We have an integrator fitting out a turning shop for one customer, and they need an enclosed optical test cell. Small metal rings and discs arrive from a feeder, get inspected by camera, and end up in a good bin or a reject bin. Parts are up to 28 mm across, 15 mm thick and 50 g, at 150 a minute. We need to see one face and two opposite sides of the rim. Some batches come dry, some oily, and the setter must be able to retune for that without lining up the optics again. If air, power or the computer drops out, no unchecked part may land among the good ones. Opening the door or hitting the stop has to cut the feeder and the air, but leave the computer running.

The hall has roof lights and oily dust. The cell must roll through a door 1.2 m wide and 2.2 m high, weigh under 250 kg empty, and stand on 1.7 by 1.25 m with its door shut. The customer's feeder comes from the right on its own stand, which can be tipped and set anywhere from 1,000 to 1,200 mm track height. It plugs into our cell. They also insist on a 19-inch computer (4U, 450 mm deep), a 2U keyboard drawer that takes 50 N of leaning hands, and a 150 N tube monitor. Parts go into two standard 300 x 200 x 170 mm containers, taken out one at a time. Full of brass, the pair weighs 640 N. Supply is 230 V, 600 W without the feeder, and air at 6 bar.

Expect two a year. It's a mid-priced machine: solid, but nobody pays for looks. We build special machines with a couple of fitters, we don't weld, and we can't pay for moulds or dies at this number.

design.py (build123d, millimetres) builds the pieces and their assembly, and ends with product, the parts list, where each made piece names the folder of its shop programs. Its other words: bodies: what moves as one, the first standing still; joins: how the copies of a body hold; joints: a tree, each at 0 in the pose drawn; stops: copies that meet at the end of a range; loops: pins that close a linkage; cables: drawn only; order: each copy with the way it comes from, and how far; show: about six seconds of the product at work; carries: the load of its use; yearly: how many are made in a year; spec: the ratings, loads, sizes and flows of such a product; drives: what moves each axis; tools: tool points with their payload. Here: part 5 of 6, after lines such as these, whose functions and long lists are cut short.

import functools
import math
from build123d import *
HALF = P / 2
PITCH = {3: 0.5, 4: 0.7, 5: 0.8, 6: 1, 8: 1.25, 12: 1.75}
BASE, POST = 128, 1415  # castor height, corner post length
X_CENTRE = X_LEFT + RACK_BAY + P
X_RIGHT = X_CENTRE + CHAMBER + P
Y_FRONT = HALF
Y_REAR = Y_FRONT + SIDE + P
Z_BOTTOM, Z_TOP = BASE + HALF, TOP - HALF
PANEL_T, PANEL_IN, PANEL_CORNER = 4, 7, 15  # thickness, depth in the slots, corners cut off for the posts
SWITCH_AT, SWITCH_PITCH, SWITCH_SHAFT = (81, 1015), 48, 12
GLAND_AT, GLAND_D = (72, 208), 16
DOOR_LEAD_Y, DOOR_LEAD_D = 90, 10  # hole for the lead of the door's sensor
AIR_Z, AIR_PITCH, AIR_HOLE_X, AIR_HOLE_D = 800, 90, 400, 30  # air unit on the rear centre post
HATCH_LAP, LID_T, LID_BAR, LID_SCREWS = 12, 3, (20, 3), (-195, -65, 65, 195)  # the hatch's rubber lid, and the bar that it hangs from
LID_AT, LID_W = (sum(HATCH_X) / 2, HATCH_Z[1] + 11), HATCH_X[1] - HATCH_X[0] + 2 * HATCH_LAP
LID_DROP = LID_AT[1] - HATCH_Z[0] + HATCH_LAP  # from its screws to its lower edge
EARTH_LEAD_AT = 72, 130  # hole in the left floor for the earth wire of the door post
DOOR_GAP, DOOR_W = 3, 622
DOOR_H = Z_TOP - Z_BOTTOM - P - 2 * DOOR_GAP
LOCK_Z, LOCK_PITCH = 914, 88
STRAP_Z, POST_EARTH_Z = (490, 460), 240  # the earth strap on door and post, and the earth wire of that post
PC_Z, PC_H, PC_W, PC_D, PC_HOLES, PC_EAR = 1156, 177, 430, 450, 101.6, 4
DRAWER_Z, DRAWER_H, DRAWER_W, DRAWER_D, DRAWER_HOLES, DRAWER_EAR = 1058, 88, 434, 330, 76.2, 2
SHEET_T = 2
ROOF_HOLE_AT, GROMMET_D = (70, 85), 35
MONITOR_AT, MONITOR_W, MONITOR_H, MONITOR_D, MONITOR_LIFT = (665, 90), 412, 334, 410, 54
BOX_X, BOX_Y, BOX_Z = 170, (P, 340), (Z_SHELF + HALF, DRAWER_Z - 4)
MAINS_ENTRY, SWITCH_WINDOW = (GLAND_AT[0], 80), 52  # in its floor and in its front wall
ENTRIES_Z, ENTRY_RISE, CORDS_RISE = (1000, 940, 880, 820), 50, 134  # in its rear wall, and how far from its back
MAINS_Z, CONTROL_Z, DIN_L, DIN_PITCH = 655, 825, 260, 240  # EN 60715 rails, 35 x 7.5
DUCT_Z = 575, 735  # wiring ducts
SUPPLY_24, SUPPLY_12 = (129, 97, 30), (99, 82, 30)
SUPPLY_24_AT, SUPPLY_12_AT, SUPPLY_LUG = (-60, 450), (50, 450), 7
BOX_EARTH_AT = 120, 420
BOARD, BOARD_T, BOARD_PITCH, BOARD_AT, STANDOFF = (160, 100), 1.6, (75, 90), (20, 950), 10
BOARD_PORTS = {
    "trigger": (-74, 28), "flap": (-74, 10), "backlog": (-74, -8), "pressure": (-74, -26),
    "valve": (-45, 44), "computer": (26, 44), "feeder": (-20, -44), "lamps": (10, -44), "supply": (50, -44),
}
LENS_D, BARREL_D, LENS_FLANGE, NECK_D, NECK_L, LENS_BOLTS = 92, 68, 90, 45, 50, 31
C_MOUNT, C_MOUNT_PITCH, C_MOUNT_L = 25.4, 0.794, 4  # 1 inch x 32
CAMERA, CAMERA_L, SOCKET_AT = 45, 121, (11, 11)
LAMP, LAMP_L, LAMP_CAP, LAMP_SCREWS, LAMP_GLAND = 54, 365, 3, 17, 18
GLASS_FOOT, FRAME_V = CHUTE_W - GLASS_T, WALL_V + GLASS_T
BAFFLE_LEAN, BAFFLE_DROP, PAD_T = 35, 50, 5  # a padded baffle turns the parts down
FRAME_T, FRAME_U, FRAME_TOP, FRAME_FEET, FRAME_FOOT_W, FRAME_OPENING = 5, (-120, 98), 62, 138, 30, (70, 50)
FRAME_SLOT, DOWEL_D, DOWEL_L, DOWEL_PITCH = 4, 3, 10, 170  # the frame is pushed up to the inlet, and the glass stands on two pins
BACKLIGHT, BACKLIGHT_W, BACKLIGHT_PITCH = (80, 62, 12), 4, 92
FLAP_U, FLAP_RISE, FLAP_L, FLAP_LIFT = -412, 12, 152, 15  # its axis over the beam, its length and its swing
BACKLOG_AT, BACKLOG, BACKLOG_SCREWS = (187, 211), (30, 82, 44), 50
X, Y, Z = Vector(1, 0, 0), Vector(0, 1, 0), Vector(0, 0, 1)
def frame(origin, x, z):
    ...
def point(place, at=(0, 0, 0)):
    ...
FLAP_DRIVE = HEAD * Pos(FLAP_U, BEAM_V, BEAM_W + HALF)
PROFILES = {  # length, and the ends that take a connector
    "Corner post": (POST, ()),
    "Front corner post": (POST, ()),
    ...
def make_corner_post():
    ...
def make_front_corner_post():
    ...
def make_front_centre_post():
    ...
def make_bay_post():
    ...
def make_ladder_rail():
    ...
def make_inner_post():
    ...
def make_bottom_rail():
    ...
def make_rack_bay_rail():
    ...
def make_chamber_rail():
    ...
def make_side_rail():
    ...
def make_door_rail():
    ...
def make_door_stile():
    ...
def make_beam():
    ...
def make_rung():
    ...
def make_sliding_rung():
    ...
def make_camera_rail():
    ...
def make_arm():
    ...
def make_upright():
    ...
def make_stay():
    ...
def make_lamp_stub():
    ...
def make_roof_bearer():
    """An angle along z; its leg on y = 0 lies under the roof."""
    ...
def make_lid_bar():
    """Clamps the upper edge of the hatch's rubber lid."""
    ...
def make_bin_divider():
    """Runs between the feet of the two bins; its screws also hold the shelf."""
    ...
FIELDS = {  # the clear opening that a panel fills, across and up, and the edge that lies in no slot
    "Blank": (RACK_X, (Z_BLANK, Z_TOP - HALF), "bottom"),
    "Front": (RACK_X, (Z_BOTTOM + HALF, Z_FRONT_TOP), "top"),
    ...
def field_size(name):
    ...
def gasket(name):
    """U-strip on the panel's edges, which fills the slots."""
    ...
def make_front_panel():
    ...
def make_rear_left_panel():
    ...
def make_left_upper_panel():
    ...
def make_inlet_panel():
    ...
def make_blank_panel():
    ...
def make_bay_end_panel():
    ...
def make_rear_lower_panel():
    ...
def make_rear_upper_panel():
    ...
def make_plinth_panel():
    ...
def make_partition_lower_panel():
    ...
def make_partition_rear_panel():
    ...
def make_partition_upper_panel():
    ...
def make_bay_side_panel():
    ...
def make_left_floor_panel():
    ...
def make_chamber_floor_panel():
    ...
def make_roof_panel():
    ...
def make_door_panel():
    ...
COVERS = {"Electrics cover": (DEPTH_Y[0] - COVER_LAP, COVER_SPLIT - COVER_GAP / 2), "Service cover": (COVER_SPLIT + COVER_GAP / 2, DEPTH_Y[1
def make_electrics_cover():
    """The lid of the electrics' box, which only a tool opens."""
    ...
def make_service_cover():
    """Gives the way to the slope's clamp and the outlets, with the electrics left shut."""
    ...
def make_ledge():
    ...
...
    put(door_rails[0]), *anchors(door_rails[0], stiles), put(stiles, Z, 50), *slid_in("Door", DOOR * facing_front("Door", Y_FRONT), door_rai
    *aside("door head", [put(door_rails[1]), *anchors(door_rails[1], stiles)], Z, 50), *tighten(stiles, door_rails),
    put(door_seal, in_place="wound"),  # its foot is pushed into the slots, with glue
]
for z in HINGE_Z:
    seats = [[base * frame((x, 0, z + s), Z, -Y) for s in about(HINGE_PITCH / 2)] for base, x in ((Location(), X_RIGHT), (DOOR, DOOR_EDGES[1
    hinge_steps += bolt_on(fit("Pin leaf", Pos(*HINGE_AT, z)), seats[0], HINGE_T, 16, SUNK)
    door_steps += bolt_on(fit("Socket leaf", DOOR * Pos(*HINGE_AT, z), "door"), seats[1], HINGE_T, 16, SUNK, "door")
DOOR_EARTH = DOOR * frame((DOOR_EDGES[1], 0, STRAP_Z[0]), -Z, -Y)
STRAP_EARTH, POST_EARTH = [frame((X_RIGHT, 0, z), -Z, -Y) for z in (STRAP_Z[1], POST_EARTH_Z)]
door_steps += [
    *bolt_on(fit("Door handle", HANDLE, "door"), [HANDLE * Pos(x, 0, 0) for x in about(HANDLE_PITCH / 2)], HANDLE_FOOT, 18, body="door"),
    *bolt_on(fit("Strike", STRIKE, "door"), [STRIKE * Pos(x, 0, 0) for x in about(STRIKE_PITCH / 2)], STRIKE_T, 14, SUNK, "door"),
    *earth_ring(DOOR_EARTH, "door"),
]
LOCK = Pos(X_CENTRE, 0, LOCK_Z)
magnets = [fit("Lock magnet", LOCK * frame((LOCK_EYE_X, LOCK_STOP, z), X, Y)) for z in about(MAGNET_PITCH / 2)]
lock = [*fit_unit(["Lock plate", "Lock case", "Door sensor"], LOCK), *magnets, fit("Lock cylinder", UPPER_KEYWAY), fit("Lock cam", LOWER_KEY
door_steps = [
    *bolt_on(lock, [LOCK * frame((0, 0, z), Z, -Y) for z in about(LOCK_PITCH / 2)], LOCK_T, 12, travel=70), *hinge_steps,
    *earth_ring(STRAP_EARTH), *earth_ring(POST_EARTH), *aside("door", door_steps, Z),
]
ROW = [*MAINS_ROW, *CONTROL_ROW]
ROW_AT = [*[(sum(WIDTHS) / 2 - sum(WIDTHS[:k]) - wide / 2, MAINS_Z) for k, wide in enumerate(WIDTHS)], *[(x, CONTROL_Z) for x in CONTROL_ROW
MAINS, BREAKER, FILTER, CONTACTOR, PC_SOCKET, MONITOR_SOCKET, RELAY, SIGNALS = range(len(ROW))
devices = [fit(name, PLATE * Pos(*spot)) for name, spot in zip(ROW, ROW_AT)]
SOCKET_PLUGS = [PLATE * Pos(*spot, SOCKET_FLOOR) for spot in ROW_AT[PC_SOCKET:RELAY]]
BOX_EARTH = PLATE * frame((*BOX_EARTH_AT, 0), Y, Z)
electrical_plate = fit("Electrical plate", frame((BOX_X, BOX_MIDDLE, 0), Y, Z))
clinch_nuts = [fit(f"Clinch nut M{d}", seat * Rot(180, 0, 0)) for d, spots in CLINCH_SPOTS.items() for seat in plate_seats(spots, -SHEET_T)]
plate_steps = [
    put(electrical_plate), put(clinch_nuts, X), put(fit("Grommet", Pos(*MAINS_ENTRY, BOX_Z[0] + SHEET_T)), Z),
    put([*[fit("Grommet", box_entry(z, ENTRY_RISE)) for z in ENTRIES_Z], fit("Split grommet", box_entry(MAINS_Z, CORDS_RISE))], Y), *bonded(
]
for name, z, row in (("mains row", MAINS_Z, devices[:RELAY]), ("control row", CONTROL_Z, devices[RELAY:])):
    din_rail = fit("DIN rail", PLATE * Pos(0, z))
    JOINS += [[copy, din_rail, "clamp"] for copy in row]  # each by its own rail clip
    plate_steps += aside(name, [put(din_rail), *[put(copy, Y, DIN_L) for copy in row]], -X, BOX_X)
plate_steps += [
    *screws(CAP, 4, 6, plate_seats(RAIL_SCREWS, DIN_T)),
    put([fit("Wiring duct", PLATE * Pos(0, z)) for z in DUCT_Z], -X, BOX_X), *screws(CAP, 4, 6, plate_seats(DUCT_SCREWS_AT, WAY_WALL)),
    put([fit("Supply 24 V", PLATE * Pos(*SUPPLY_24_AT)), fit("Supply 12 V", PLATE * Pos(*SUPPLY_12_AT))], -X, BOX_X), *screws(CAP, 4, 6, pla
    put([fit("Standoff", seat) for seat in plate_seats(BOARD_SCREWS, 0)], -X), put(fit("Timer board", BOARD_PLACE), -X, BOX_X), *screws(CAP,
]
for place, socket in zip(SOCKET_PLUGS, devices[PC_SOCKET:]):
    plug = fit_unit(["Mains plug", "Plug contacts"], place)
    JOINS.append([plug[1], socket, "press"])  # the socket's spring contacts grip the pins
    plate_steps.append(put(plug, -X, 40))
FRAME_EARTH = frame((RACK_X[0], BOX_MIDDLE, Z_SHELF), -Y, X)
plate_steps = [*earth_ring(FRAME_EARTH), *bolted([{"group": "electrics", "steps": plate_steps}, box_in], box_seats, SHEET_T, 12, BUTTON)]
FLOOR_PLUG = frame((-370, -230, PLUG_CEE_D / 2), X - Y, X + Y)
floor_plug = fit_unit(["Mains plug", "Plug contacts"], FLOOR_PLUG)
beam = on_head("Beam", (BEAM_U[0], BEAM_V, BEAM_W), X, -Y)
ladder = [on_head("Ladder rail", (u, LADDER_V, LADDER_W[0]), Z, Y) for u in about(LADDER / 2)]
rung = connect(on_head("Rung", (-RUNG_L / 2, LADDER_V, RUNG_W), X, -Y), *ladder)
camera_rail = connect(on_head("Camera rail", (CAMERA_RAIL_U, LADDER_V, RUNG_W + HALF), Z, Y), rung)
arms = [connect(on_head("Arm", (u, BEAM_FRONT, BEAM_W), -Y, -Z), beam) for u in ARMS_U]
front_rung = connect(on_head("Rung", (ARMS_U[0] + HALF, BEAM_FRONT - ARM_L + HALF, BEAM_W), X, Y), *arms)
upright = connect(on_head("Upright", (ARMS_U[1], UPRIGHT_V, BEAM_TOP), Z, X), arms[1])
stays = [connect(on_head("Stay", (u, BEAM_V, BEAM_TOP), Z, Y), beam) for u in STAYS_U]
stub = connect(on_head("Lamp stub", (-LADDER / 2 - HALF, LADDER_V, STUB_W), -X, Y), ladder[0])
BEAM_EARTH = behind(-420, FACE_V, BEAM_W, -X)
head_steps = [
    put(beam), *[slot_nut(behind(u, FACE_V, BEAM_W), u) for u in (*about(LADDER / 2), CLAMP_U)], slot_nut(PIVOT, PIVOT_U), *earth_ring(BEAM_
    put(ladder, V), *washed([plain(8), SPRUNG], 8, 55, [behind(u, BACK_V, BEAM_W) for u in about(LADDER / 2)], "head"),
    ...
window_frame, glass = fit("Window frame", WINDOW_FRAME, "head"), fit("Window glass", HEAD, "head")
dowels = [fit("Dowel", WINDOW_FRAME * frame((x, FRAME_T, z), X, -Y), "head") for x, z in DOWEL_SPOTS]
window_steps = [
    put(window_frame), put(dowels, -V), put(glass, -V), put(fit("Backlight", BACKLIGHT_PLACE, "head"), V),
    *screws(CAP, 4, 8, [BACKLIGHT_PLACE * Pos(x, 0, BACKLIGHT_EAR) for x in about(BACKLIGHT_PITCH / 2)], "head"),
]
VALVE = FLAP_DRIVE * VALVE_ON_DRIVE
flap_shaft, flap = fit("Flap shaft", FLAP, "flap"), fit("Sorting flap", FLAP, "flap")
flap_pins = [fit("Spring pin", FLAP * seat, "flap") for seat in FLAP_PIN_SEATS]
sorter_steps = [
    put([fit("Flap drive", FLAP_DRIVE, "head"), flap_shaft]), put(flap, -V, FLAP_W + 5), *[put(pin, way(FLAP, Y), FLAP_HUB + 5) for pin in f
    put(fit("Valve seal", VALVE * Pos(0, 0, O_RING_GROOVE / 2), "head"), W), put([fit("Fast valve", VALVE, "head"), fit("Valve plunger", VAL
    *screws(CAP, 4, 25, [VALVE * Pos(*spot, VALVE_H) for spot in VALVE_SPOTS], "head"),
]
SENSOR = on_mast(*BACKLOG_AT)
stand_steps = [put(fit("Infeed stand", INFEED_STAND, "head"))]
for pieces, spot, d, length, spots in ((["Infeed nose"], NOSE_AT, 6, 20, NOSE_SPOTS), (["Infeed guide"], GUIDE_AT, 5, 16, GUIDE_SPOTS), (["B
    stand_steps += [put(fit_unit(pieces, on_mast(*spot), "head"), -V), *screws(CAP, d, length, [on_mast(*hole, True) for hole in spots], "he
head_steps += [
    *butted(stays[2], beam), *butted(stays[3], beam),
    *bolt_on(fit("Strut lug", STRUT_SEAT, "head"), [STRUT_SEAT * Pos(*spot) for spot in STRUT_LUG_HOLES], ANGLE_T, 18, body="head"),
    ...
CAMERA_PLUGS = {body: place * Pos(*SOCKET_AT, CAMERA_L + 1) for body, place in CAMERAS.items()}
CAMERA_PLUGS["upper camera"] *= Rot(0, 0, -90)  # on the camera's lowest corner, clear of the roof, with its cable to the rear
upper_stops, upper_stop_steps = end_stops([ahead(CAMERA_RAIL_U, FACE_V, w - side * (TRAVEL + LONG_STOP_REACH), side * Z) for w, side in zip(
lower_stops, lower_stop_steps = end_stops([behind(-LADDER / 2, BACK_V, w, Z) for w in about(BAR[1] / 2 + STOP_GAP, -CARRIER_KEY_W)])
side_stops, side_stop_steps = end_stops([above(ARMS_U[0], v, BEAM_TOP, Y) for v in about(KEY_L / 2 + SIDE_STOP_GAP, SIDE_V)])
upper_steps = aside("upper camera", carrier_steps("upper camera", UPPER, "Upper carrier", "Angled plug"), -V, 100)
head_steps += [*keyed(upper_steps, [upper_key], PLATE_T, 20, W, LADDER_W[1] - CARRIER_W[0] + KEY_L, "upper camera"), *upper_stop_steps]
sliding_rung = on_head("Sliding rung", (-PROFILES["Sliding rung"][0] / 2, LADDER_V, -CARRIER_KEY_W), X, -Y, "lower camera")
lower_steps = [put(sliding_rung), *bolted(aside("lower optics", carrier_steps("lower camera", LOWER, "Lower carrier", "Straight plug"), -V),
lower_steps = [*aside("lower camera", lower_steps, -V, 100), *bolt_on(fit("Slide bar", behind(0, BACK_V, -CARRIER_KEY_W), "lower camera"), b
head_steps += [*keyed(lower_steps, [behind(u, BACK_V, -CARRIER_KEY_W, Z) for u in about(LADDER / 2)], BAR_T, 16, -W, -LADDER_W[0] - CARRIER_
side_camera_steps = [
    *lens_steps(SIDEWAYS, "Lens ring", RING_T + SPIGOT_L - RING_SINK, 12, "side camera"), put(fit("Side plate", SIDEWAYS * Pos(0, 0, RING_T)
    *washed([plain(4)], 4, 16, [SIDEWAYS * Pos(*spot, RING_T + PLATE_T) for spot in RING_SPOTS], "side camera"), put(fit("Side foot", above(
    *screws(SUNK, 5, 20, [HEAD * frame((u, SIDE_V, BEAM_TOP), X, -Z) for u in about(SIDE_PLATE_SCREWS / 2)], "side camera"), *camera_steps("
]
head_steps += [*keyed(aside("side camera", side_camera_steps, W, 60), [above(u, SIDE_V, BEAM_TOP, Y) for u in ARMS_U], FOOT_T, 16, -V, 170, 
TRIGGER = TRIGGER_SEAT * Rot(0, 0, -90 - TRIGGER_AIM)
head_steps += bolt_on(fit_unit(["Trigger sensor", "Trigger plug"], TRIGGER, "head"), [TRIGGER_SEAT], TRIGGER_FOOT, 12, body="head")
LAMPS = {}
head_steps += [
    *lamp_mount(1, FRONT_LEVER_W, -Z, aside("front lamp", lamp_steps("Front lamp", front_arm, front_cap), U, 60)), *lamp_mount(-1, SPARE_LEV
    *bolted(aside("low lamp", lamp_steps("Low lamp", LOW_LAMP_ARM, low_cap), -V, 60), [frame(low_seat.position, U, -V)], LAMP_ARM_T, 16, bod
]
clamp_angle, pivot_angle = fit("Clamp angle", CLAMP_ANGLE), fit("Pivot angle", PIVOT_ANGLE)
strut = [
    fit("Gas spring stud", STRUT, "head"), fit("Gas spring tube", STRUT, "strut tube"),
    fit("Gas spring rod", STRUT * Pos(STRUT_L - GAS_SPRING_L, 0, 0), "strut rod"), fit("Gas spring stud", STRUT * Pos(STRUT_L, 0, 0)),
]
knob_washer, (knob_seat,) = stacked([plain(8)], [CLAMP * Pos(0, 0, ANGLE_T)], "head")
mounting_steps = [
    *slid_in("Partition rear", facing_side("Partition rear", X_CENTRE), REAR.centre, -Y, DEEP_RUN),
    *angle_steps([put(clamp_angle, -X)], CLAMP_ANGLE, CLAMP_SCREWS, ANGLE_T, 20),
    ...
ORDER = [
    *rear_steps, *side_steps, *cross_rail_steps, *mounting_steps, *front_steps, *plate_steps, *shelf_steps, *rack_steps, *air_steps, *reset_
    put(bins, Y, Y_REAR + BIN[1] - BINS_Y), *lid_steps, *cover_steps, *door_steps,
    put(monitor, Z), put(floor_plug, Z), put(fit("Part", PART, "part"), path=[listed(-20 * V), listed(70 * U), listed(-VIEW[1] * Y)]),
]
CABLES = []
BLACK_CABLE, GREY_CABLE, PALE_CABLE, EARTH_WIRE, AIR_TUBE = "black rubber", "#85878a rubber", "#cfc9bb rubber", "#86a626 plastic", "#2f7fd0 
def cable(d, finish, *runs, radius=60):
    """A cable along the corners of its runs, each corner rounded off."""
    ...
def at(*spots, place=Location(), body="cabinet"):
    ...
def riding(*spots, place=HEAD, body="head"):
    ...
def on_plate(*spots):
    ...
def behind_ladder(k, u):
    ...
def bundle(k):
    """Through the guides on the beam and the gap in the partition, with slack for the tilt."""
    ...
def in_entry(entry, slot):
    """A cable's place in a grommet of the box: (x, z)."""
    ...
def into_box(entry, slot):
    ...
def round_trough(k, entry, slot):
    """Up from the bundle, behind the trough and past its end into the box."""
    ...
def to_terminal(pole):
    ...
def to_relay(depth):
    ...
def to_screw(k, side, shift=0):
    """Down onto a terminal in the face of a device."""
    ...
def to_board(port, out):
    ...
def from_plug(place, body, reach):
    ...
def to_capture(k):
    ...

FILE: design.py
# Cameras, each with a loop for its setting
cable(CAMERA_CABLE, BLACK_CABLE, at((0, ANGLED_PLUG[1], ANGLED_PLUG[0]), (0, 175, ANGLED_PLUG[0]), place=CAMERA_PLUGS["upper camera"], body="upper camera"),
      riding((0, 235, 330), (11, 150, 200)), behind_ladder(0, 11), bundle(0), to_capture(0))
cable(CAMERA_CABLE, BLACK_CABLE, from_plug(CAMERA_PLUGS["lower camera"], "lower camera", 36), riding((-55, 90, -524), body="lower camera"), riding((-48, 130, -455), (-25, 152, -300)), behind_ladder(1, -25), bundle(1), to_capture(1))
marker_body, marker_at, marker_along = CABLES[-1]["through"][2]
ORDER.append(put(fit("Cable marker", frame(marker_at, Vector(marker_along).cross(Y), marker_along), marker_body), -Y, 20))
cable(CAMERA_CABLE, BLACK_CABLE, from_plug(CAMERA_PLUGS["side camera"], "side camera", 40), riding((75, -490, -18), body="side camera"), riding((150, -335, -90), (178, -140, -128), (154, -66, -236), (205, 90, -290), (150, 150, -290), (110, 150, -200)),
      behind_ladder(2, 90), bundle(2), to_capture(2))

# Lamps, sensors and valve
COIL_SIDE, SWITCH_LEAD = Vector(VALVE_SEAT.X + 7.5, 0, VALVE_H + VALVE_COIL / 2), Vector(0, DRIVE_Y[1] + DRIVE_SWITCH[1], FLAP_RISE)
cable(5, BLACK_CABLE, riding((0, 0, -LAMP_GLAND_L), (0, 0, -75), place=LAMPS["Front lamp"]), riding((60, 40, 420), (30, 100, 420), (30, 160, 400)), behind_ladder(3, 60), bundle(3), round_trough(3, 2, 0), to_terminal(3))
cable(5, "#3c3d40 rubber", riding((0, 0, -LAMP_GLAND_L), (0, 0, -42), place=LAMPS["Low lamp"]), riding((-240, -30, -110), (-200, 60, -120), (-170, 125, -115)), bundle(5), round_trough(5, 2, 4), to_terminal(1))
cable(4, BLACK_CABLE, riding((0, FRAME_V + FRAME_T + BACKLIGHT[2], 0), (0, 152, 0)), behind_ladder(6, -20), bundle(6), round_trough(6, 2, 1), to_terminal(2))
cable(4, "#55565a rubber", riding((25, -6, 12), (25, -6, 3), place=TRIGGER), riding((-60, -240, -74), (-30, -318, -74), (60, -318, -74), (66, -200, -76), (66, -40, -76), (66, 30, -110), (66, 110, -110), (50, 152, -100)),
      behind_ladder(7, -10), bundle(7), round_trough(7, 0, 4), to_board("trigger", -X), radius=30)
cable(4, BLACK_CABLE, riding(COIL_SIDE, COIL_SIDE + 56 * X, place=VALVE), at((470, 722, 880)), round_trough(8, 0, 1), on_plate((-70, 1030, 30)), to_board("valve", Y), radius=30)
cable(4, BLACK_CABLE, riding(SWITCH_LEAD, SWITCH_LEAD + 40 * Y, place=FLAP_DRIVE), at((470, 722, 830)), round_trough(10, 1, 1), to_board("flap", -X), radius=30)
cable(4, BLACK_CABLE, riding((BACKLOG[0] / 2, 0, 8), (BACKLOG[0] / 2 + 18, 0, 8), (BACKLOG[0] / 2 + 18, 0, -125), place=SENSOR), behind_ladder(9, 170), bundle(9), round_trough(9, 1, 0), to_board("backlog", -X))


# Air: the tube, and the leads of pressure switch and dump valve
def from_air_unit(x, dx, dz):
    lead = at((x, AIR_Y, 62), (x, AIR_Y, 100 + dz), (-104, AIR_Y + 30, 90 + dz), (AIR_HOLE_X - X_CENTRE + dx, AIR_Y + 20, dz), place=AIR_UNIT)
    return [*lead, *at((AIR_HOLE_X + dx, 850, AIR_Z + dz))]


cable(6, AIR_TUBE, riding(VALVE_INLET, VALVE_INLET + 32 * X, place=VALVE),
      at((AIR_HOLE_X + 40, 725, AIR_Z + 50), (AIR_HOLE_X - 4, 850, AIR_Z), (AIR_HOLE_X - 4, Y_REAR + HALF + AIR_Y, AIR_Z)), at((-AIR_HALF - 14, AIR_Y, 0), place=AIR_UNIT), radius=36)
cable(4, BLACK_CABLE, from_air_unit(-34, 5, 4), round_trough(12, 1, 4), to_board("pressure", -X), radius=40)
cable(4, BLACK_CABLE, from_air_unit(-46, 4, -5), round_trough(13, 2, 2), to_relay(58), radius=40)

# Mains: the cord, and from the main switch to the terminals
CORD_END = PLUG_CEE_BODY + PLUG_CEE_SLEEVE
FLOOR_LOOP = (-190, -62), (-105, -15), (0, 8), (110, 92), (200, 118), (290, 105), (348, 40), (328, -48), (235, -45)
SWITCH_BACK = PANEL_FACE + PANEL_T + SWITCH_BODY[2]
cable(8, GREY_CABLE, at((0, 0, CORD_END), (0, 0, CORD_END + 100), place=FLOOR_PLUG), at(*[(x, y, 4) for x, y in FLOOR_LOOP], (130, -33, 55), (76, -34, 130)),
      at((0, 0, GLAND_L + 26), (0, 0, -56), place=GLAND), at((GLAND_AT[0], 74, SWITCH_AT[1] - SWITCH_BODY[1] / 2)))
cable(8, GREY_CABLE, at((SWITCH_AT[0], SWITCH_BACK, SWITCH_AT[1]), (SWITCH_AT[0], 140, SWITCH_AT[1])), on_plate((60, DUCT_Z[1], 104)), to_screw(MAINS, 1), radius=30)


def device_end(k, side, shift=0):
    """The slot of the wiring duct that lies over or under a device, and the device's edge."""
    return round((ROW_AT[k][0] + shift) / WAY_PITCH) * WAY_PITCH, ROW_AT[k][1] + side * DEVICES[ROW[k]][1] / 2


def supply_end(size, where, shift):
    return round((where[0] + shift) / WAY_PITCH) * WAY_PITCH, where[1] + size[0] / 2


def wire(start, end, ducts, depth, finish=GREY_CABLE):
    """Along one wiring duct, or round the rear end from one to the other."""
    first, last = DUCT_Z[ducts[0]], DUCT_Z[ducts[-1]]
    link = [(-DIN_L / 2, z) for z in (first, last) if first != last]
    cable(3.5, finish, on_plate(*[(*spot, depth) for spot in (start, (start[0], first), *link, (end[0], last), end)]), radius=12)


def board_end(port):
    return BOARD_AT[0] + BOARD_PORTS[port][0], BOARD_AT[1] + BOARD_PORTS[port][1] - 4


LOW_VOLTS, PORT_DEPTH = "#1d3f9e plastic", STANDOFF + BOARD_T + 4
wire(device_end(MAINS, -1), device_end(BREAKER, -1), [0], 30)
wire(device_end(BREAKER, 1), device_end(FILTER, 1), [1], 30)
for k, depth in ((CONTACTOR, 30), (PC_SOCKET, 26), (MONITOR_SOCKET, 22)):
    wire(device_end(FILTER, -1, -7), device_end(k, -1), [0], depth)
wire(device_end(FILTER, -1, 7), supply_end(SUPPLY_24, SUPPLY_24_AT, 28), [0], 18)
wire(device_end(FILTER, -1, 7), supply_end(SUPPLY_12, SUPPLY_12_AT, 28), [0], 14)
wire(supply_end(SUPPLY_24, SUPPLY_24_AT, -14), device_end(SIGNALS, -1), [0, 1], 14, LOW_VOLTS)
wire(supply_end(SUPPLY_12, SUPPLY_12_AT, -28), device_end(SIGNALS, -1, -14), [0, 1], 10, LOW_VOLTS)
wire(device_end(RELAY, -1), device_end(SIGNALS, -1, 14), [1], 22, LOW_VOLTS)
wire(device_end(RELAY, -1), device_end(CONTACTOR, 1), [1], 26, LOW_VOLTS)
wire(board_end("feeder"), device_end(CONTACTOR, 1), [1], PORT_DEPTH + 4, LOW_VOLTS)
for port in ("supply", "lamps"):
    cable(3.5, LOW_VOLTS, on_plate((board_end(port)[0], device_end(SIGNALS, 1)[1], PORT_DEPTH), (*board_end(port), PORT_DEPTH)))


def from_socket(k, side):
    """Through the split grommet, up behind the box and back under the computer."""
    x, z = BOX_X - SHEET_T - CORDS_RISE, MAINS_Z + side
    return [*at((0, 0, CORD_END), (0, side, CORDS_RISE - SOCKET_FLOOR), place=SOCKET_PLUGS[k]), *at((x, 400, z), (60 + 2 * side, 400, 800), (60 + 2 * side, 400, 1120), (60 + 2 * side, 560, 1120))]


def to_monitor(side):
    x, y = ROOF_HOLE_AT[0], ROOF_HOLE_AT[1] + side
    roof = (x, y, 1566), (160, y + 15, 1558), (270, y + 65, 1525), (305 + side, 350, 1509), (385, 450 - side, 1509), (465, 400 - side, 1552), (545, 470 - side, 1552), (640 + 4 * side, 580, 1560)
    return [*at((x + 60, 560, 1400 + side), (x, y, 1400 + side), *roof), *at((4 * side - 25, MONITOR_D + 70, 100), (4 * side - 25, MONITOR_D, 100), place=MONITOR)]


def from_card(k):
    return at((CARDS_X[k], PC_BACK + HOOD_L, HOOD_Z), (CARDS_X[k], PC_BACK + HOOD_L + 70, HOOD_Z), place=PC)


def from_tray(size, where, side):
    """From the back of keyboard or mouse to the computer, with a loop for the drawer's travel."""
    x, y, z = where[0], where[1] + size[1] / 2, DRAWER_LEADS_Z
    loop = at((60 + 4 * side, 290, z), (side, 310, z), (side, DRAWER_D + 22, z), (side, 560, 82), place=RACK)
    return [*at((x, y, 48), (x, 250, z), place=TRAY, body="drawer"), *loop, *at((2 * side - 40, PC_D + 60, 30), (2 * side - 40, PC_D, 30), place=PC)]


cable(8, GREY_CABLE, from_socket(0, 4), at((PC_INLET[0], PC_INLET[1] + HOOD_L + 70, PC_INLET[2]), (PC_INLET[0], PC_INLET[1] + HOOD_L, PC_INLET[2]), place=PC), radius=40)
cable(CORD_D, PALE_CABLE, from_socket(1, -4), to_monitor(CORD_PITCH / 2), radius=45)
cable(CORD_D, PALE_CABLE, from_card(2), to_monitor(-CORD_PITCH / 2), radius=45)
cable(8, GREY_CABLE, at((0, 0, -FEEDER_DEEP - FEEDER_GRIP), (0, 0, -130), place=FEEDER), at((60, 700, ENTRIES_Z[3]), (60, 520, ENTRIES_Z[3])), into_box(3, 0), to_screw(CONTACTOR, 1), radius=40)
cable(7, GREY_CABLE, from_card(1), at((in_entry(0, 2)[0], 560, in_entry(0, 2)[1])), into_box(0, 2), on_plate((0, 1030, 50)), to_board("computer", Y), radius=30)
cable(4, PALE_CABLE, from_tray(KEYBOARD, KEYBOARD_AT, -4), radius=20)
cable(4, PALE_CABLE, from_tray(MOUSE, MOUSE_AT, 4), radius=20)

# Stop circuit and earth bonds
cable(5, BLACK_CABLE, at((5, 19, -39), (5, 260, -39), place=STOP_BUTTON), at((240, 600, 1400), (240, 600, 1000)), into_box(1, 2), to_relay(70), radius=40)
cable(4, BLACK_CABLE, at((-10, 0, -INDUSTRIAL_PUSH_BUTTON_DEPTH), (-10, 0, -240), place=RESET), at((255, 600, 1375), (255, 600, 980)), into_box(1, 3), to_relay(80), radius=40)
cable(5, BLACK_CABLE, at((LOCK_EYE_X, LOCK_STOP + LOCK_BLOCK[1], 0), (LOCK_EYE_X, DOOR_LEAD_Y, 0), (-80, DOOR_LEAD_Y, 0), place=LOCK), at((300, 470, LOCK_Z), (170, 480, ENTRIES_Z[2])), into_box(2, 3), to_relay(64), radius=22)


def from_ring(seat, body="cabinet"):
    return at(*[(RING_TERMINAL_F + RING_TERMINAL_H + reach, 0, CONTACT_WASHER[2] + 2) for reach in (0, 20)], place=seat, body=body)


def up_to_terminals(dx, shift):
    """Beside the mains cord through the floor of the box."""
    x, y = MAINS_ENTRY[0] + dx, MAINS_ENTRY[1] + 7
    return [*at((x, y, BOX_Z[0] - 60), (x, y, BOX_Z[0] + 100)), *to_screw(MAINS, -1, shift)]


UNDER_RAIL, IN_SLOT = BASE - 16, BASE + 8
cable(3.5, EARTH_WIRE, from_ring(FRAME_EARTH), up_to_terminals(-5, 0), radius=18)

cable(3.5, EARTH_WIRE, from_ring(POST_EARTH), at((X_RIGHT, -8, UNDER_RAIL), (X_RIGHT - 40, Y_FRONT, UNDER_RAIL), (X_RIGHT - 100, Y_FRONT, IN_SLOT), (240, Y_FRONT, IN_SLOT), (180, Y_FRONT, UNDER_RAIL)),
      at((*EARTH_LEAD_AT, UNDER_RAIL), (*EARTH_LEAD_AT, Z_BOTTOM + 60)), up_to_terminals(5, -10), radius=18)
cable(3.5, EARTH_WIRE, from_ring(BOX_EARTH), on_plate((BOX_EARTH_AT[0], DUCT_Z[0] - 40, 70)), to_screw(MAINS, -1, 10), radius=18)
cable(3.5, EARTH_WIRE, from_ring(BEAM_EARTH, "head"), bundle(11)[2:], round_trough(11, 3, 2), on_plate((0, DUCT_Z[1], 96)), to_screw(MAINS, 1, -10), radius=30)
cable(3.5, EARTH_WIRE, from_ring(DOOR_EARTH, "door"), at((X_RIGHT - 2, -30, STRAP_Z[1] - 70)), from_ring(STRAP_EARTH)[::-1], radius=18)


# ---------------------------------------------------------------- pieces

EXTRUSION, PLATE_ALLOY, SHEET_ALLOY, LAMINATE = "aluminium 6063-T6", "aluminium 6061-T6", "aluminium 5052-H32", "phenolic laminate"
STEEL, STAINLESS, GALVANISED = "mild steel S235", "stainless steel 304", "galvanised steel DX51D"
SILVER, BLUE, PALE, WHITE, BEIGE, BLACK = "aluminium", "#13297f plastic", "#b4b7bd plastic", "#ecebef plastic", "#d6d4cc plastic", "black plastic"
CASE_PAINT, DRAWER_PAINT = "#d6d5d1 paint", "#c3c4c6 paint"
PANEL_COLOURS = {**dict.fromkeys(("Blank", "Front", "Left upper", "Left floor", "Chamber floor"), BLUE), "Door": WHITE, "Roof": "#dddcd2 plastic"}
SCREW_STANDARDS = {CAP: "ISO4762", BUTTON: "ISO7380", SUNK: "ISO10642"}


def made(names, material, finish):
    return {name: {"folder": name.lower().replace(" ", "_"), "material": material, "finish": finish} for name in names}


def bought(name, parts):
    """parts: material, finish, grams and any threads of each part of the unit."""
    return {part: {"bought": name, "material": material, "finish": finish, "grams": grams, **({"threads": list(threads)} if threads else {})} for part, (material, finish, grams, *threads) in parts.items()}


def thread(male, d, start, end, pitch=None):
    return {"male": male, "d": d, "pitch": pitch or PITCH[d], "from": listed(start), "to": listed(end)}


def tapped(d, spots, start, end):
    return [thread(False, d, (*spot, start), (*spot, end)) for spot in spots]


def case_threads(seats, start, end):
    return [thread(False, 3, point(seat, (0, 0, -start)), point(seat, (0, 0, -end))) for seat in seats]


def case_screw(grams, length):
    return "steel", "nickel", grams, thread(True, 3, (0, 0, 0), (0, 0, -length))


def gasket_strip(name):
    length = 2 * sum(field_size(name))
    return bought(f"clamping gasket (clamp strip) for 4 mm panels in slot 8, sold by the metre, {length / 1000:.1f} m", {f"{name} gasket": ("rubber", "#4a4b4e rubber", round(0.04 * length))})


def rubber_pad(name, baffle):
    long, wide = [high - low for low, high in pad_limits(*baffle)]
    return bought(f"self-adhesive cellular rubber pad {long:.0f} x {wide:.0f} x {PAD_T}", {name: ("foam", "black rubber", 5)})


PIECES = {
    **made([*PROFILES, "Roof bearer", "Bin divider", "Lid bar"], EXTRUSION, SILVER),
    **{piece: entry for name in FIELDS for piece, entry in {**made([f"{name} panel"], LAMINATE, PANEL_COLOURS.get(name, PALE)), **gasket_strip(name)}.items()},
    **made(COVERS, LAMINATE, BLUE),
    **made(["Ledge"], LAMINATE, PALE),
    **made(["Left roof", "Bin shelf", "Electrical plate"], SHEET_ALLOY, SILVER),
    **made(["Pivot angle", "Clamp angle", "Window frame"], STEEL, "zinc steel"),
    **made(["Front lamp arm", "Low lamp arm", "Infeed stand"], STEEL, "#2a2a2c paint"),
    **made(["Rack angle"], GALVANISED, "zinc steel"),
    **made(["Inlet chute", "Middle chute", "Outlet trough"], STAINLESS, "stainless steel"),
    **made(["Reject duct"], "steel DC01", "#1c1c20 paint"),
    **made(["Upper carrier", "Lower carrier", "Side foot", "Lens shelf", "Side plate", "Slide bar", "End stop", "Long stop", "Rail link", "Lamp lug", "Strut lug", "Infeed guide", "Lens ring"], PLATE_ALLOY, SILVER),
    **made(["Inlet sleeve", "Middle sleeve", "Trough sleeve", "Duct sleeve", "Lever sleeve"], PLATE_ALLOY, SILVER),
    **made(["Slide key", "Long key", "Pivot bush"], "stainless steel 303", "stainless steel"),
    **made(["Infeed nose"], "acetal (POM)", "white plastic"),
    **made(["Sorting flap"], "acetal (POM)", BLACK),
    **made(["Timer board"], "FR4", "green plastic"),
    **{name: {"bought": f"{standard} {name.split()[-1]}", "finish": "blackened steel" if kind == CAP else "stainless steel"} for kind, standard in SCREW_STANDARDS.items() for name in PLACES if name.startswith(kind)},
    **{f"Washer M{d}": {"bought": f"ISO7089 M{d}"} for d in WASHERS},
    **{f"Clinch nut M{d}": {"bought": f"CLINCH M{d}"} for d in CLINCH},
    "Lock nut": {"bought": "ISO10511 M4"},
    **bought("spring lock washer M8, DIN 127 B, 8.1 x 14.8 x 2", {"Spring washer": ("spring steel", "zinc steel", 1.8)}),
    "Valve seal": {"bought": f"ORING {O_RING[0]}x{O_RING[1]}"},
    **bought("serrated lock washer DIN 6798 A M6", {"Lock washer": ("steel", "zinc steel", 0.3)}),
    **bought("toothed contact washer for earthing, NF E 25-511 M6 L, 6.1 x 18 x 1.4", {"Contact washer": ("spring steel", "zinc steel", 2.4)}),
    "Dowel": {"bought": f"ISO2338 {DOWEL_D}x{DOWEL_L}"},
    "Spring pin": {"bought": "slotted spring pin ISO 8752 2 x 12, heavy duty, 2.82 kN", "material": "spring steel", "finish": "blackened steel", "grams": 0.175, "flexible": True},
    "Gland": {"bought": "GLAND M16", "finish": "#8d8f93 plastic"},
    "Gland nut": {"bought": "ISO4035 M16x1.5"},
    "Part": {"bought": "turned ring under test, 24 x 12", "material": "brass", "finish": "brass", "grams": 36, "prop": True},
    **bought("push-in rubber grommet with a tapered lip, hole 35, bore 28, 2 mm sheet", {"Grommet": ("rubber", "black rubber", 5.3)}),
    **bought("split push-in rubber grommet for cords with plugs, hole 50, bore 18, 2 mm sheet", {"Split grommet": ("rubber", "black rubber", 14)}),
    **bought("push-in rubber grommet with a tapered lip, hole 30, bore 22, 4 mm panel", {"Air grommet": ("rubber", "black rubber", 5)}),
    **bought("push-in rubber grommet with a tapered lip, hole 10, bore 6, 4 mm panel", {"Lead grommet": ("rubber", "black rubber", 1)}),
    **bought("snap-in strain relief clamp for two cords of 7 mm, for profile slot 8", {"Cord clamp": ("PA6", BLACK, 14)}),
    **rubber_pad("Trough pad", TROUGH_BAFFLE),
    **rubber_pad("Duct pad", DUCT_BAFFLE),
    **bought("quick connector (anchor clamp) with earthing teeth, for profile 40, slot 8", {"Anchor": ("steel", "zinc steel", 28), "Cross piece": ("steel", "zinc steel", 20)}),
    **bought("toothed hammer nut with holding spring for profile 40, slot 8, M6, steel", {"Hammer nut": ("mild steel", "zinc steel", 3.7, thread(False, 6, (0, 0, 2.2), (0, 0, -5)))}),
    **bought("T-slot nut for profile, slot 8, M8, drop-in with ball, steel", {"Slot nut": ("mild steel", "zinc steel", 12, thread(False, 8, (0, 0, 1.2), (0, 0, -6.4)))}),
    **bought("cable guide ring for profile slot 8", {"Cable guide": ("PA6", BLACK, 8)}),
    **bought("end cap for profile 40 x 40", {"Post cap": ("PA6", BLACK, 5)}),
    **bought("edge protector with steel clip core for 4 mm panels, sold by the metre", {"Edge protector": ("PVC", BLACK, 40)}),
    **bought("swivel castor 100 x 32, polyurethane tread, stem M12 x 25, brake, 150 kg", {
        "Castor head": ("zinc steel", "zinc steel", 82, thread(True, 12, (0, 0, 0), (0, 0, 25))), "Castor fork": ("zinc steel", "zinc steel", 218), "Castor wheel": ("polyurethane rubber", "grey", 230)}),
    **bought("lift-off hinge for profile 40, leaf with pin", {"Pin leaf": ("zinc die casting", "#b9babc paint", 65)}),
    **bought("lift-off hinge for profile 40, leaf with plastic bush", {"Socket leaf": ("zinc die casting", "#b9babc paint", 55)}),
    **bought("bow handle, 120 between holes", {"Door handle": ("PA6-GF30", BLACK, 60)}),
    **bought("cam lock with magnetic catch 40 N and coded safety sensor 24 V, for profile 40", {
        "Lock plate": ("zinc die casting", "#8f9090 paint", 200), "Lock case": ("PA6-GF30", BLACK, 40), "Lock cylinder": ("brass", "chrome", 9),
        "Lock cam": ("brass", "chrome", 17), "Lock magnet": ("neodymium", "nickel", 4.5), "Door sensor": ("PBT", "#8f9090 plastic", 8)}),
    **bought("coded steel strike for the door lock", {"Strike": ("steel", "zinc steel", 82)}),
    **bought(f"lip seal for door gaps of 3 to 5 mm, for profile slot 8, sold by the metre, {2 * (DOOR_W + DOOR_H) / 1000:.1f} m", {"Door seal": ("rubber", "black rubber", 330)}),
    **bought(f"oil-resistant rubber sheet {LID_T} mm, cut to {LID_W} x {LID_DROP + LID_BAR[0] / 2:.0f}, with four holes", {"Hatch lid": ("rubber", "black rubber", 400)}),
    **bought("19-inch industrial computer, 4 U, 230 V 300 W, with capture and 24 V input-output cards", {
        "Computer chassis": ("steel", CASE_PAINT, 5600, *case_threads(FILTER_SEATS, FILTER_T, FILTER_T + PC_EAR), *case_threads(FAN_SEATS, FAN_T, FAN_T + PC_EAR)),
        "Filter screw": case_screw(1.6, FILTER_T + PC_EAR), "Fan screw": case_screw(1.8, FAN_SCREW_L), "Case screw": case_screw(0.7, CASE_SCREW_L),
        "Computer lid": ("steel", CASE_PAINT, 1500), "Filter cover": ("steel", CASE_PAINT, 180),
        "Computer fan": ("PBT", BLACK, 170), "Drive door": ("steel", CASE_PAINT, 250, *case_threads(DOOR_SEATS, PC_EAR, CASE_SCREW_L + 0.5)), "Drive window": ("acrylic", "#4d525e clear", 50), "Drive lock": ("brass", "nickel", 28),
        "Drives": ("steel", "#555a66 paint", 2100, *case_threads(DRIVE_SEATS, 1, CASE_SCREW_L + 0.5)),
        "Drive cage": ("steel", "zinc steel", 650), "Card retainer": ("steel", "zinc steel", 300, *case_threads(RETAINER_SEATS, PC_WALL, PC_WALL + 4)), "Main board": ("FR4", "green plastic", 1100),
        "Computer supply": ("steel", "zinc steel", 1600), "Plugged card": ("FR4", "green plastic", 150),
        "Capture card": ("FR4", "green plastic", 170, *[thread(True, SOCKET_D, (0, PC_D + PC_WALL, z), (0, PC_D + PC_WALL + SOCKET_L, z), 1) for z in CAPTURE_Z])}),
    **bought("19-inch keyboard drawer, 2 U, lockable, on ball-bearing slides with end stops", {
        "Drawer case": ("steel", "#a9aaa8 paint", 3900), "Drawer bar": ("PVC", BLACK, 90), "Drawer tray": ("steel", DRAWER_PAINT, 2700), "Drawer lock": ("brass", "chrome", 6.8)}),
    **bought("compact keyboard, PS/2", {"Keyboard": ("ABS", "#d9d0b4 plastic", 450)}),
    **bought("mouse, PS/2", {"Mouse": ("ABS", BEIGE, 90)}),
    **bought("17-inch colour monitor, 230 V 75 W", {"Monitor housing": ("ABS", BEIGE, 4600), "Picture tube": ("glass", "#3c3d40 paint", 9800), "Monitor knob": ("ABS", BEIGE, 10), "Monitor foot": ("ABS", BEIGE, 590)}),
    **bought("telecentric lens, field 45, working distance 130, with flange and C-mount", {
        "Lens": ("aluminium", "#111113 paint", 650, *tapped(4, LENS_SPOTS, 0, -LENS_THREAD), thread(True, C_MOUNT, (0, 0, NECK_L), (0, 0, NECK_L + C_MOUNT_L), C_MOUNT_PITCH)), "Lens glass": ("glass", "clear", 250)}),
    **bought("progressive-scan camera, C-mount, 12 V 3 W", {
        "Camera": ("aluminium", "#3b3b3d paint", 280, thread(False, C_MOUNT, (0, 0, 0), (0, 0, C_MOUNT_L + 1), C_MOUNT_PITCH), thread(True, SOCKET_D, (*SOCKET_AT, CAMERA_L + 1), (*SOCKET_AT, CAMERA_L + 1 + SOCKET_L), 1)),
        "Video socket": ("brass", "nickel", 8)}),
    **bought("keyed 12-pole cable plug M12, straight", {"Straight plug": ("PA6", BLACK, 14, thread(False, SOCKET_D, (0, 0, 0), (0, 0, SOCKET_L), 1))}),
    **bought("wrap-round cable marker with flag", {"Cable marker": ("PVC", "#a9a9a4 plastic", 0.7)}),
    **bought("keyed 12-pole cable plug M12, angled", {"Angled plug": ("PA6", BLACK, 14, thread(False, SOCKET_D, (0, 0, 0), (0, 0, SOCKET_L), 1))}),
    **bought("LED line lamp 365 long in a ribbed housing, 24 V 12 W", {
        "Lamp body": ("aluminium", "#8b8d90 aluminium", 620), "Lamp window": ("acrylic", "white plastic", 60), "LED strip": ("FR4", "white plastic", 40), "Lamp gland": ("PA6", BLACK, 5),
        "Lamp cap": ("aluminium", "#151516 paint", 45, *tapped(5, [(x, 0) for x in about(LAMP_SCREWS)], 0, LAMP_THREAD))}),
    **bought("clamping lever with orange handle, M6 x 45, 45 long", {"Lever stud": ("mild steel", "zinc steel", 16, thread(True, 6, (0, 0, 0), (0, 0, -CLAMPING_LEVER_STUD))), "Lever": ("zinc die casting", "#d8481c paint", 28)}),
    **bought("LED backlight 80 x 62, 24 V 3 W", {"Backlight": ("aluminium", "#e8e8e4 paint", 110)}),
    **bought("window angle of two cemented panes, hardened glass 3 mm", {"Window glass": ("glass", "clear", 195)}),
    **bought("laser trigger sensor with bracket, 24 V 1 W", {"Trigger sensor": ("zinc die casting", "#77735c paint", 160), "Trigger plug": ("PA6", BLACK, 8)}),
    **bought("optical backlog sensor, 24 V 1 W", {"Backlog sensor": ("ABS", "#6b6b69 plastic", 110, *tapped(4, [(0, y) for y in about(BACKLOG_SCREWS / 2)], 0, BACKLOG_THREAD)), "Backlog window": ("acrylic", BLACK, 2)}),
    **bought("fast-switching 3/2 flange valve with solenoid and return spring, 24 V 5 W, 6 mm push-in", {"Fast valve": ("aluminium", "#303236 paint", 62), "Valve plunger": ("stainless steel", "stainless steel", 8)}),
    **bought("pneumatic swivel actuator with return spring, end stops at 0 and 15 degrees and position switch 24 V, 0.25 N m each way at 6 bar", {
        "Flap drive": ("aluminium", "#9da1a6 paint", 190, *[thread(False, 4, point(VALVE_ON_DRIVE, (*spot, 0)), point(VALVE_ON_DRIVE, (*spot, -DRIVE_THREAD))) for spot in VALVE_SPOTS]),
        "Flap shaft": ("stainless steel", "stainless steel", 23)}),
    **bought(f"gas spring 6/15, stroke {GAS_SPRING_STROKE}, length {GAS_SPRING_L}, 100 N, ball sockets", {
        "Gas spring tube": ("mild steel S235", "black paint", 95), "Gas spring rod": ("steel C35", "chrome", 47),
        "Gas spring stud": ("zinc steel", "zinc steel", 6, thread(True, GAS_SPRING_TH, (0, 0, 0), (0, 0, -GAS_SPRING_TL)))}),
    **bought("star knob 40, M8x20 stud, DIN 6336", {
        "Star knob": ("pa6, glass-filled", BLACK, 16.5), "Knob stud": ("zinc steel", "zinc steel", 13.6, thread(True, STAR_KNOB_THREAD, (0, 0, 0), (0, 0, -STAR_KNOB_STUD)))}),
    **bought("air service unit G1/4: filter regulator, gauge, pressure switch, dump valve 24 V 2 W", {
        "Air unit": ("aluminium", "#9da1a6 paint", 850, thread(False, AIR_THREAD, (AIR_HALF, AIR_Y, 0), (AIR_HALF - 12, AIR_Y, 0), 1.337))}),
    **bought("Euro container 300 x 200 x 170", {"Bin": ("PP", "#7d8287 plastic", 650)}),
    **bought("main switch 2-pole 20 A with finger-safe terminals, red knob on a yellow plate 64 x 64", {
        "Switch plate": ("PA6", "#e3b820 plastic", 20), "Switch knob": ("PA6", "#c0201a plastic", 30),
        "Switch body": ("PA6", "grey plastic", 130, *tapped(4, [(x, y) for x in about(SWITCH_PITCH / 2) for y in about(SWITCH_PITCH / 2)], -PANEL_T, -PANEL_T - SWITCH_FLANGE))}),
    **bought("emergency stop button 22 mm, 40 mm head, twist release, 2 NC", {
        "Stop body": ("pa6", BLACK, 14, thread(True, 22, (0, 0, -13), (0, 0, -0.5), 1.5)), "Stop head": ("pa6", "red plastic", 14),
        "Stop nut": ("pa6", "grey plastic", 4, thread(False, 22, (0, 0, -8.122), (0, 0, -2.024), 1.5)), "Stop contacts": ("pa6", "grey plastic", 28)}),
    **bought("blue reset push button for a round 22.3 hole in panels to 6 mm, momentary, flush, 1 NO", {
        "Reset barrel": ("pa66", BLACK, 12, thread(True, 22, (0, 0, -1), (0, 0, -14), 1.5)), "Reset button": ("pc", "blue plastic", 2.5),
        "Reset nut": ("pa66", "grey plastic", 3, thread(False, 22, (0, 0, -PANEL_T), (0, 0, -PANEL_T - 5), 1.5)), "Reset contact": ("pa66", "grey plastic", 19)}),
    **bought("flanged earthed socket 230 V 16 A with closed terminal cap and cord grip, flange 50 x 50, holes 38", {"Feeder socket": ("PA6", "#2b5fb0 plastic", 65)}),
    **bought("mains lead 3 m, 3 x 1.5 mm2, with moulded earthed plug CEE 7/7, 16 A", {"Mains plug": ("pvc", "#85878a plastic", 370), "Plug contacts": ("brass, nickel plated", "nickel", 7)}),
    **bought("crimp ring terminal M6, blue, 1.5-2.5 mm2", {"Earth ring": ("copper, tinned", "tin", 1.06), "Earth sleeve": ("pvc", "blue plastic", 0.09)}),
    **bought("male-female hexagon standoff M3 x 10 + 6, 5.5 across flats, brass", {"Standoff": ("brass", "brass", 2.23, thread(True, 3, (0, 0, -0.75), (0, 0, -6)), thread(False, 3, (0, 0, 10), (0, 0, 4)))}),
    **bought("mounting rail EN 60715, 35 x 7.5", {"DIN rail": ("steel", "zinc steel", 88)}),
    **bought("slotted wiring duct 40 x 40 with lid", {"Wiring duct": ("PVC", "#8e9296 plastic", 100)}),
    **bought("terminal blocks L, N and PE 2.5 mm2 with rail clip", {"Mains terminals": ("PA6", "grey plastic", 55)}),
    **bought("circuit breaker 2-pole B 10 A with 30 mA residual current trip and rail clip", {"Circuit breaker": ("PA6", "white plastic", 230)}),
    **bought("mains filter 250 V 10 A with rail clip", {"Mains filter": ("steel", "zinc steel", 260)}),
    **bought("contactor 2-pole 230 V 16 A, coil 24 V 2 W, with rail clip", {"Contactor": ("PA6", "white plastic", 130)}),
    **bought("earthed socket 230 V 16 A with rail clip", {"Socket": ("PA6", "#c9cbcc plastic", 95)}),
    **bought("two-channel safety relay 24 V 2 W with reset input and rail clip", {"Safety relay": ("PA6", "#e3b820 plastic", 190)}),
    **bought("fused terminal blocks for 24 V and signals with rail clip", {"Signal terminals": ("PA6", "grey plastic", 85)}),
    **bought("enclosed power supply with mounting lugs, 230 V to 24 V 4.5 A", {"Supply 24 V": ("aluminium", "aluminium", 340)}),
    **bought("enclosed power supply with mounting lugs, 230 V to 12 V 3 A", {"Supply 12 V": ("aluminium", "aluminium", 230)}),
}

if __name__ == "__main__":
    assembly = Compound(children=[
        *copies("Corner post", make_corner_post()),  # Corner post
        *copies("Inner post", make_inner_post()),  # Inner post
        *copies("Bay post", make_bay_post()),  # Bay post
        *copies("Bottom rail", make_bottom_rail()),  # Bottom rail
        *copies("Rack bay rail", make_rack_bay_rail()),  # Rack bay rail
        *copies("Chamber rail", make_chamber_rail()),  # Chamber rail
        *copies("Front corner post", make_front_corner_post()),  # Front corner post
        *copies("Front centre post", make_front_centre_post()),  # Front centre post
        *copies("Side rail", make_side_rail()),  # Side rail
        *copies("Door rail", make_door_rail()),  # Door rail
        *copies("Door stile", make_door_stile()),  # Door stile
        *copies("Beam", make_beam()),  # Beam
        *copies("Ladder rail", make_ladder_rail()),  # Ladder rail
        *copies("Rung", make_rung()),  # Rung
        *copies("Camera rail", make_camera_rail()),  # Camera rail
        *copies("Arm", make_arm()),  # Arm
        *copies("Upright", make_upright()),  # Upright
        *copies("Stay", make_stay()),  # Stay
        *copies("Lamp stub", make_lamp_stub()),  # Lamp stub
        *copies("Sliding rung", make_sliding_rung()),  # Sliding rung
        *copies("Anchor", make_anchor()),  # Anchor
        *copies("Cross piece", make_cross_piece()),  # Cross piece
        *copies("Air grommet", make_air_grommet()),  # Air grommet
        *copies("Feeder socket", make_feeder_socket()),  # Feeder socket
        *copies("Lock nut", make_lock_nut()),  # Lock nut
        *copies("Rear left panel", make_rear_left_panel()),  # Rear left panel
        *copies("Rear left gasket", gasket("Rear left")),  # Rear left gasket
        *copies("Rear lower panel", make_rear_lower_panel()),  # Rear lower panel
        *copies("Rear lower gasket", gasket("Rear lower")),  # Rear lower gasket
        *copies("Rear upper panel", make_rear_upper_panel()),  # Rear upper panel
        *copies("Rear upper gasket", gasket("Rear upper")),  # Rear upper gasket
        *copies("Post cap", make_post_cap()),  # Post cap

        *copies("Castor head", make_stem_castor_head()),  # Castor head
        *copies("Castor fork", make_stem_castor_fork()),  # Castor fork
        *copies("Castor wheel", make_stem_castor_wheel()),  # Castor wheel
        *copies("Bay end panel", make_bay_end_panel()),  # Bay end panel
        *copies("Bay end gasket", gasket("Bay end")),  # Bay end gasket
        *copies("Left floor panel", make_left_floor_panel()),  # Left floor panel
        *copies("Left floor gasket", gasket("Left floor")),  # Left floor gasket
        *copies("Chamber floor panel", make_chamber_floor_panel()),  # Chamber floor panel
        *copies("Chamber floor gasket", gasket("Chamber floor")),  # Chamber floor gasket
        *copies("Roof panel", make_roof_panel()),  # Roof panel
        *copies("Roof gasket", gasket("Roof")),  # Roof gasket
        *copies("Roof bearer", make_roof_bearer()),  # Roof bearer
        *copies("Plinth panel", make_plinth_panel()),  # Plinth panel
        *copies("Plinth gasket", gasket("Plinth")),  # Plinth gasket
        *copies("Left upper panel", make_left_upper_panel()),  # Left upper panel
        *copies("Left upper gasket", gasket("Left upper")),  # Left upper gasket
        *copies("Partition lower panel", make_partition_lower_panel()),  # Partition lower panel
        *copies("Partition lower gasket", gasket("Partition lower")),  # Partition lower gasket
        *copies("Partition upper panel", make_partition_upper_panel()),  # Partition upper panel
        *copies("Partition upper gasket", gasket("Partition upper")),  # Partition upper gasket
        *copies("Inlet panel", make_inlet_panel()),  # Inlet panel
        *copies("Inlet gasket", gasket("Inlet")),  # Inlet gasket
        *copies("Bay side panel", make_bay_side_panel()),  # Bay side panel
        *copies("Bay side gasket", gasket("Bay side")),  # Bay side gasket
        *copies("Switch body", make_switch_body()),  # Switch body
        *copies("Switch plate", make_switch_plate()),  # Switch plate
        *copies("Switch knob", make_switch_knob()),  # Switch knob
        *copies("Gland", make_gland()),  # Gland
        *copies("Gland nut", make_gland_nut()),  # Gland nut
        *copies("Edge protector", make_edge_protector()),  # Edge protector
        *copies("Front panel", make_front_panel()),  # Front panel
        *copies("Front gasket", gasket("Front")),  # Front gasket
        *copies("Blank panel", make_blank_panel()),  # Blank panel
        *copies("Blank gasket", gasket("Blank")),  # Blank gasket
        *copies("Bin shelf", make_bin_shelf()),  # Bin shelf
        *copies("Bin divider", make_bin_divider()),  # Bin divider
        *copies("Hatch lid", make_hatch_lid()),  # Hatch lid
        *copies("Lid bar", make_lid_bar()),  # Lid bar
        *copies("Hammer nut", make_slot_nut_hammer_nut()),  # Hammer nut
        *copies("Reset barrel", make_industrial_push_button_barrel()),  # Reset barrel
        *copies("Reset button", make_industrial_push_button_button()),  # Reset button
        *copies("Reset nut", make_industrial_push_button_nut()),  # Reset nut
        *copies("Reset contact", make_industrial_push_button_blocks()),  # Reset contact
        *copies("Cord clamp", make_cord_clamp()),  # Cord clamp
        *copies("Left roof", make_left_roof()),  # Left roof
        *copies("Grommet", make_grommet()),  # Grommet
        *copies("Split grommet", make_split_grommet()),  # Split grommet
        *copies("Stop body", make_emergency_stop_body()),  # Stop body
        *copies("Stop head", make_emergency_stop_head()),  # Stop head
        *copies("Stop nut", make_emergency_stop_nut()),  # Stop nut
        *copies("Stop contacts", make_emergency_stop_contacts()),  # Stop contacts
        *copies("Service cover", make_service_cover()),  # Service cover
        *copies("Electrics cover", make_electrics_cover()),  # Electrics cover
        *copies("Washer M6", make_washer(6)),  # Washer M6
        *copies("Ledge", make_ledge()),  # Ledge
        *copies("Air unit", make_air_unit()),  # Air unit
        *copies("Bin", make_bin()),  # Bin
        *copies("Rack angle", make_rack_angle()),  # Rack angle
        *copies("Computer chassis", make_computer_chassis()),  # Computer chassis
        *copies("Computer lid", make_computer_lid()),  # Computer lid
        *copies("Filter cover", make_filter_cover()),  # Filter cover
        *copies("Computer fan", make_computer_fan()),  # Computer fan
        *copies("Drive door", make_drive_door()),  # Drive door
        *copies("Drive window", make_drive_window()),  # Drive window
        *copies("Drive lock", make_drive_lock()),  # Drive lock
        *copies("Drives", make_drives()),  # Drives
        *copies("Drive cage", make_drive_cage()),  # Drive cage
        *copies("Card retainer", make_card_retainer()),  # Card retainer
        *copies("Main board", make_main_board()),  # Main board
        *copies("Computer supply", make_computer_supply()),  # Computer supply
        *copies("Filter screw", make_filter_screw()),  # Filter screw
        *copies("Fan screw", make_cap_screw(3, FAN_SCREW_L)),  # Fan screw
        *copies("Case screw", make_cap_screw(3, CASE_SCREW_L)),  # Case screw
        *copies("Capture card", make_capture_card()),  # Capture card
        *copies("Plugged card", make_plugged_card()),  # Plugged card
        *copies("Keyboard", make_keyboard()),  # Keyboard
        *copies("Mouse", make_mouse()),  # Mouse
        *copies("Straight plug", make_straight_plug()),  # Straight plug
        *copies("Drawer case", make_drawer_case()),  # Drawer case
        *copies("Drawer bar", make_drawer_bar()),  # Drawer bar
        *copies("Drawer tray", make_drawer_tray()),  # Drawer tray
        *copies("Drawer lock", make_drawer_lock()),  # Drawer lock
        *copies("Monitor foot", make_monitor_foot()),  # Monitor foot
        *copies("Monitor housing", make_monitor_housing()),  # Monitor housing
        *copies("Picture tube", make_picture_tube()),  # Picture tube
        *copies("Monitor knob", make_monitor_knob()),  # Monitor knob
        *copies("Door panel", make_door_panel()),  # Door panel
        *copies("Door gasket", gasket("Door")),  # Door gasket
        *copies("Pin leaf", make_pin_leaf()),  # Pin leaf
        *copies("Socket leaf", make_socket_leaf()),  # Socket leaf
        *copies("Door handle", make_door_handle()),  # Door handle
        *copies("Strike", make_strike()),  # Strike
        *copies("Door seal", make_door_seal()),  # Door seal
        *copies("Earth ring", make_ring_terminal_terminal()),  # Earth ring
        *copies("Earth sleeve", make_ring_terminal_sleeve()),  # Earth sleeve
        *copies("Lock washer", make_lock_washer()),  # Lock washer
        *copies("Contact washer", make_contact_washer()),  # Contact washer
        *copies("Lock plate", make_lock_plate()),  # Lock plate
        *copies("Lock case", make_lock_case()),  # Lock case
        *copies("Lock cylinder", make_lock_cylinder()),  # Lock cylinder
        *copies("Lock cam", make_lock_cam()),  # Lock cam
        *copies("Lock magnet", make_lock_magnet()),  # Lock magnet
        *copies("Door sensor", make_door_sensor()),  # Door sensor
        *copies("DIN rail", make_din_rail()),  # DIN rail
        *copies("Mains terminals", device("Mains terminals")),  # Mains terminals
        *copies("Circuit breaker", modular_device("Circuit breaker")),  # Circuit breaker
        *copies("Mains filter", device("Mains filter")),  # Mains filter
        *copies("Contactor", modular_device("Contactor")),  # Contactor
        *copies("Socket", make_socket()),  # Socket
        *copies("Safety relay", device("Safety relay")),  # Safety relay
        *copies("Signal terminals", device("Signal terminals")),  # Signal terminals
        *copies("Electrical plate", make_electrical_plate()),  # Electrical plate
        *copies("Clinch nut M4", make_clinch_nut(4)),  # Clinch nut M4
        *copies("Clinch nut M3", make_clinch_nut(3)),  # Clinch nut M3
        *copies("Clinch nut M6", make_clinch_nut(6)),  # Clinch nut M6
        *copies("Wiring duct", make_wiring_duct()),  # Wiring duct
        *copies("Supply 24 V", power_supply(SUPPLY_24)),  # Supply 24 V
        *copies("Supply 12 V", power_supply(SUPPLY_12)),  # Supply 12 V
        *copies("Standoff", make_hexagon_standoff_male_standoff()),  # Standoff
        *copies("Timer board", make_timer_board()),  # Timer board
        *copies("Mains plug", make_plug_cee_plug()),  # Mains plug
        *copies("Plug contacts", make_plug_cee_contacts()),  # Plug contacts
        *copies("Slot nut", make_slot_nut_nut()),  # Slot nut
        *copies("Washer M8", make_washer(8)),  # Washer M8
        *copies("Spring washer", make_spring_washer()),  # Spring washer
        *copies("Rail link", make_rail_link()),  # Rail link
        *copies("Window frame", make_window_frame()),  # Window frame
        *copies("Dowel", make_dowel()),  # Dowel
        *copies("Window glass", make_window_glass()),  # Window glass
        *copies("Backlight", make_backlight()),  # Backlight
        *copies("Flap drive", make_flap_drive()),  # Flap drive
        *copies("Flap shaft", make_flap_shaft()),  # Flap shaft
        *copies("Sorting flap", make_sorting_flap()),  # Sorting flap
        *copies("Spring pin", make_spring_pin()),  # Spring pin
        *copies("Valve seal", make_valve_seal()),  # Valve seal
        *copies("Fast valve", make_fast_valve()),  # Fast valve
        *copies("Valve plunger", make_valve_plunger()),  # Valve plunger
        *copies("Cable guide", make_cable_guide()),  # Cable guide
        *copies("Inlet chute", make_inlet_chute()),  # Inlet chute
        *copies("Inlet sleeve", make_inlet_sleeve()),  # Inlet sleeve
        *copies("Reject duct", make_reject_duct()),  # Reject duct
        *copies("Duct pad", make_duct_pad()),  # Duct pad
        *copies("Duct sleeve", make_duct_sleeve()),  # Duct sleeve
        *copies("Middle chute", make_middle_chute()),  # Middle chute
        *copies("Middle sleeve", make_middle_sleeve()),  # Middle sleeve
        *copies("Outlet trough", make_outlet_trough()),  # Outlet trough
        *copies("Trough pad", make_trough_pad()),  # Trough pad
        *copies("Trough sleeve", make_trough_sleeve()),  # Trough sleeve
        *copies("End stop", make_end_stop()),  # End stop
        *copies("Long stop", make_long_stop()),  # Long stop
        *copies("Lens", make_lens()),  # Lens
        *copies("Lens glass", make_lens_glass()),  # Lens glass
        *copies("Lens shelf", make_lens_shelf()),  # Lens shelf
        *copies("Upper carrier", make_upper_carrier()),  # Upper carrier
        *copies("Camera", make_camera()),  # Camera
        *copies("Video socket", make_video_socket()),  # Video socket
        *copies("Angled plug", make_angled_plug()),  # Angled plug
        *copies("Slide key", make_slide_key()),  # Slide key
        *copies("Long key", make_long_key()),  # Long key
        *copies("Lower carrier", make_lower_carrier()),  # Lower carrier
        *copies("Slide bar", make_slide_bar()),  # Slide bar
        *copies("Lens ring", make_lens_ring()),  # Lens ring
        *copies("Side plate", make_side_plate()),  # Side plate
        *copies("Washer M4", make_washer(4)),  # Washer M4
        *copies("Side foot", make_side_foot()),  # Side foot
        *copies("Trigger sensor", make_trigger_sensor()),  # Trigger sensor
        *copies("Trigger plug", make_trigger_plug()),  # Trigger plug
        *copies("Lamp body", make_lamp_body()),  # Lamp body
        *copies("Lamp window", make_lamp_window()),  # Lamp window
        *copies("LED strip", make_led_strip()),  # LED strip
        *copies("Lamp cap", make_lamp_cap()),  # Lamp cap
        *copies("Lamp gland", make_lamp_gland()),  # Lamp gland
        *copies("Front lamp arm", make_front_lamp_arm()),  # Front lamp arm
        *copies("Lamp lug", make_lamp_lug()),  # Lamp lug
        *copies("Lever sleeve", make_lever_sleeve()),  # Lever sleeve
        *copies("Lever stud", make_clamping_lever_insert()),  # Lever stud
        *copies("Lever", make_clamping_lever_lever()),  # Lever
        *copies("Low lamp arm", make_low_lamp_arm()),  # Low lamp arm
        *copies("Backlog sensor", make_backlog_sensor()),  # Backlog sensor
        *copies("Backlog window", make_backlog_window()),  # Backlog window
        *copies("Cable marker", make_cable_marker()),  # Cable marker
        *copies("Infeed stand", make_infeed_stand()),  # Infeed stand
        *copies("Infeed nose", make_infeed_nose()),  # Infeed nose
        *copies("Infeed guide", make_infeed_guide()),  # Infeed guide
        *copies("Clamp angle", make_clamp_angle()),  # Clamp angle
        *copies("Pivot angle", make_pivot_angle()),  # Pivot angle
        *copies("Partition rear panel", make_partition_rear_panel()),  # Partition rear panel
        *copies("Partition rear gasket", gasket("Partition rear")),  # Partition rear gasket
        *copies("Pivot bush", make_pivot_bush()),  # Pivot bush
        *copies("Strut lug", make_strut_lug()),  # Strut lug
        *copies("Gas spring stud", make_gas_spring_stud()),  # Gas spring stud
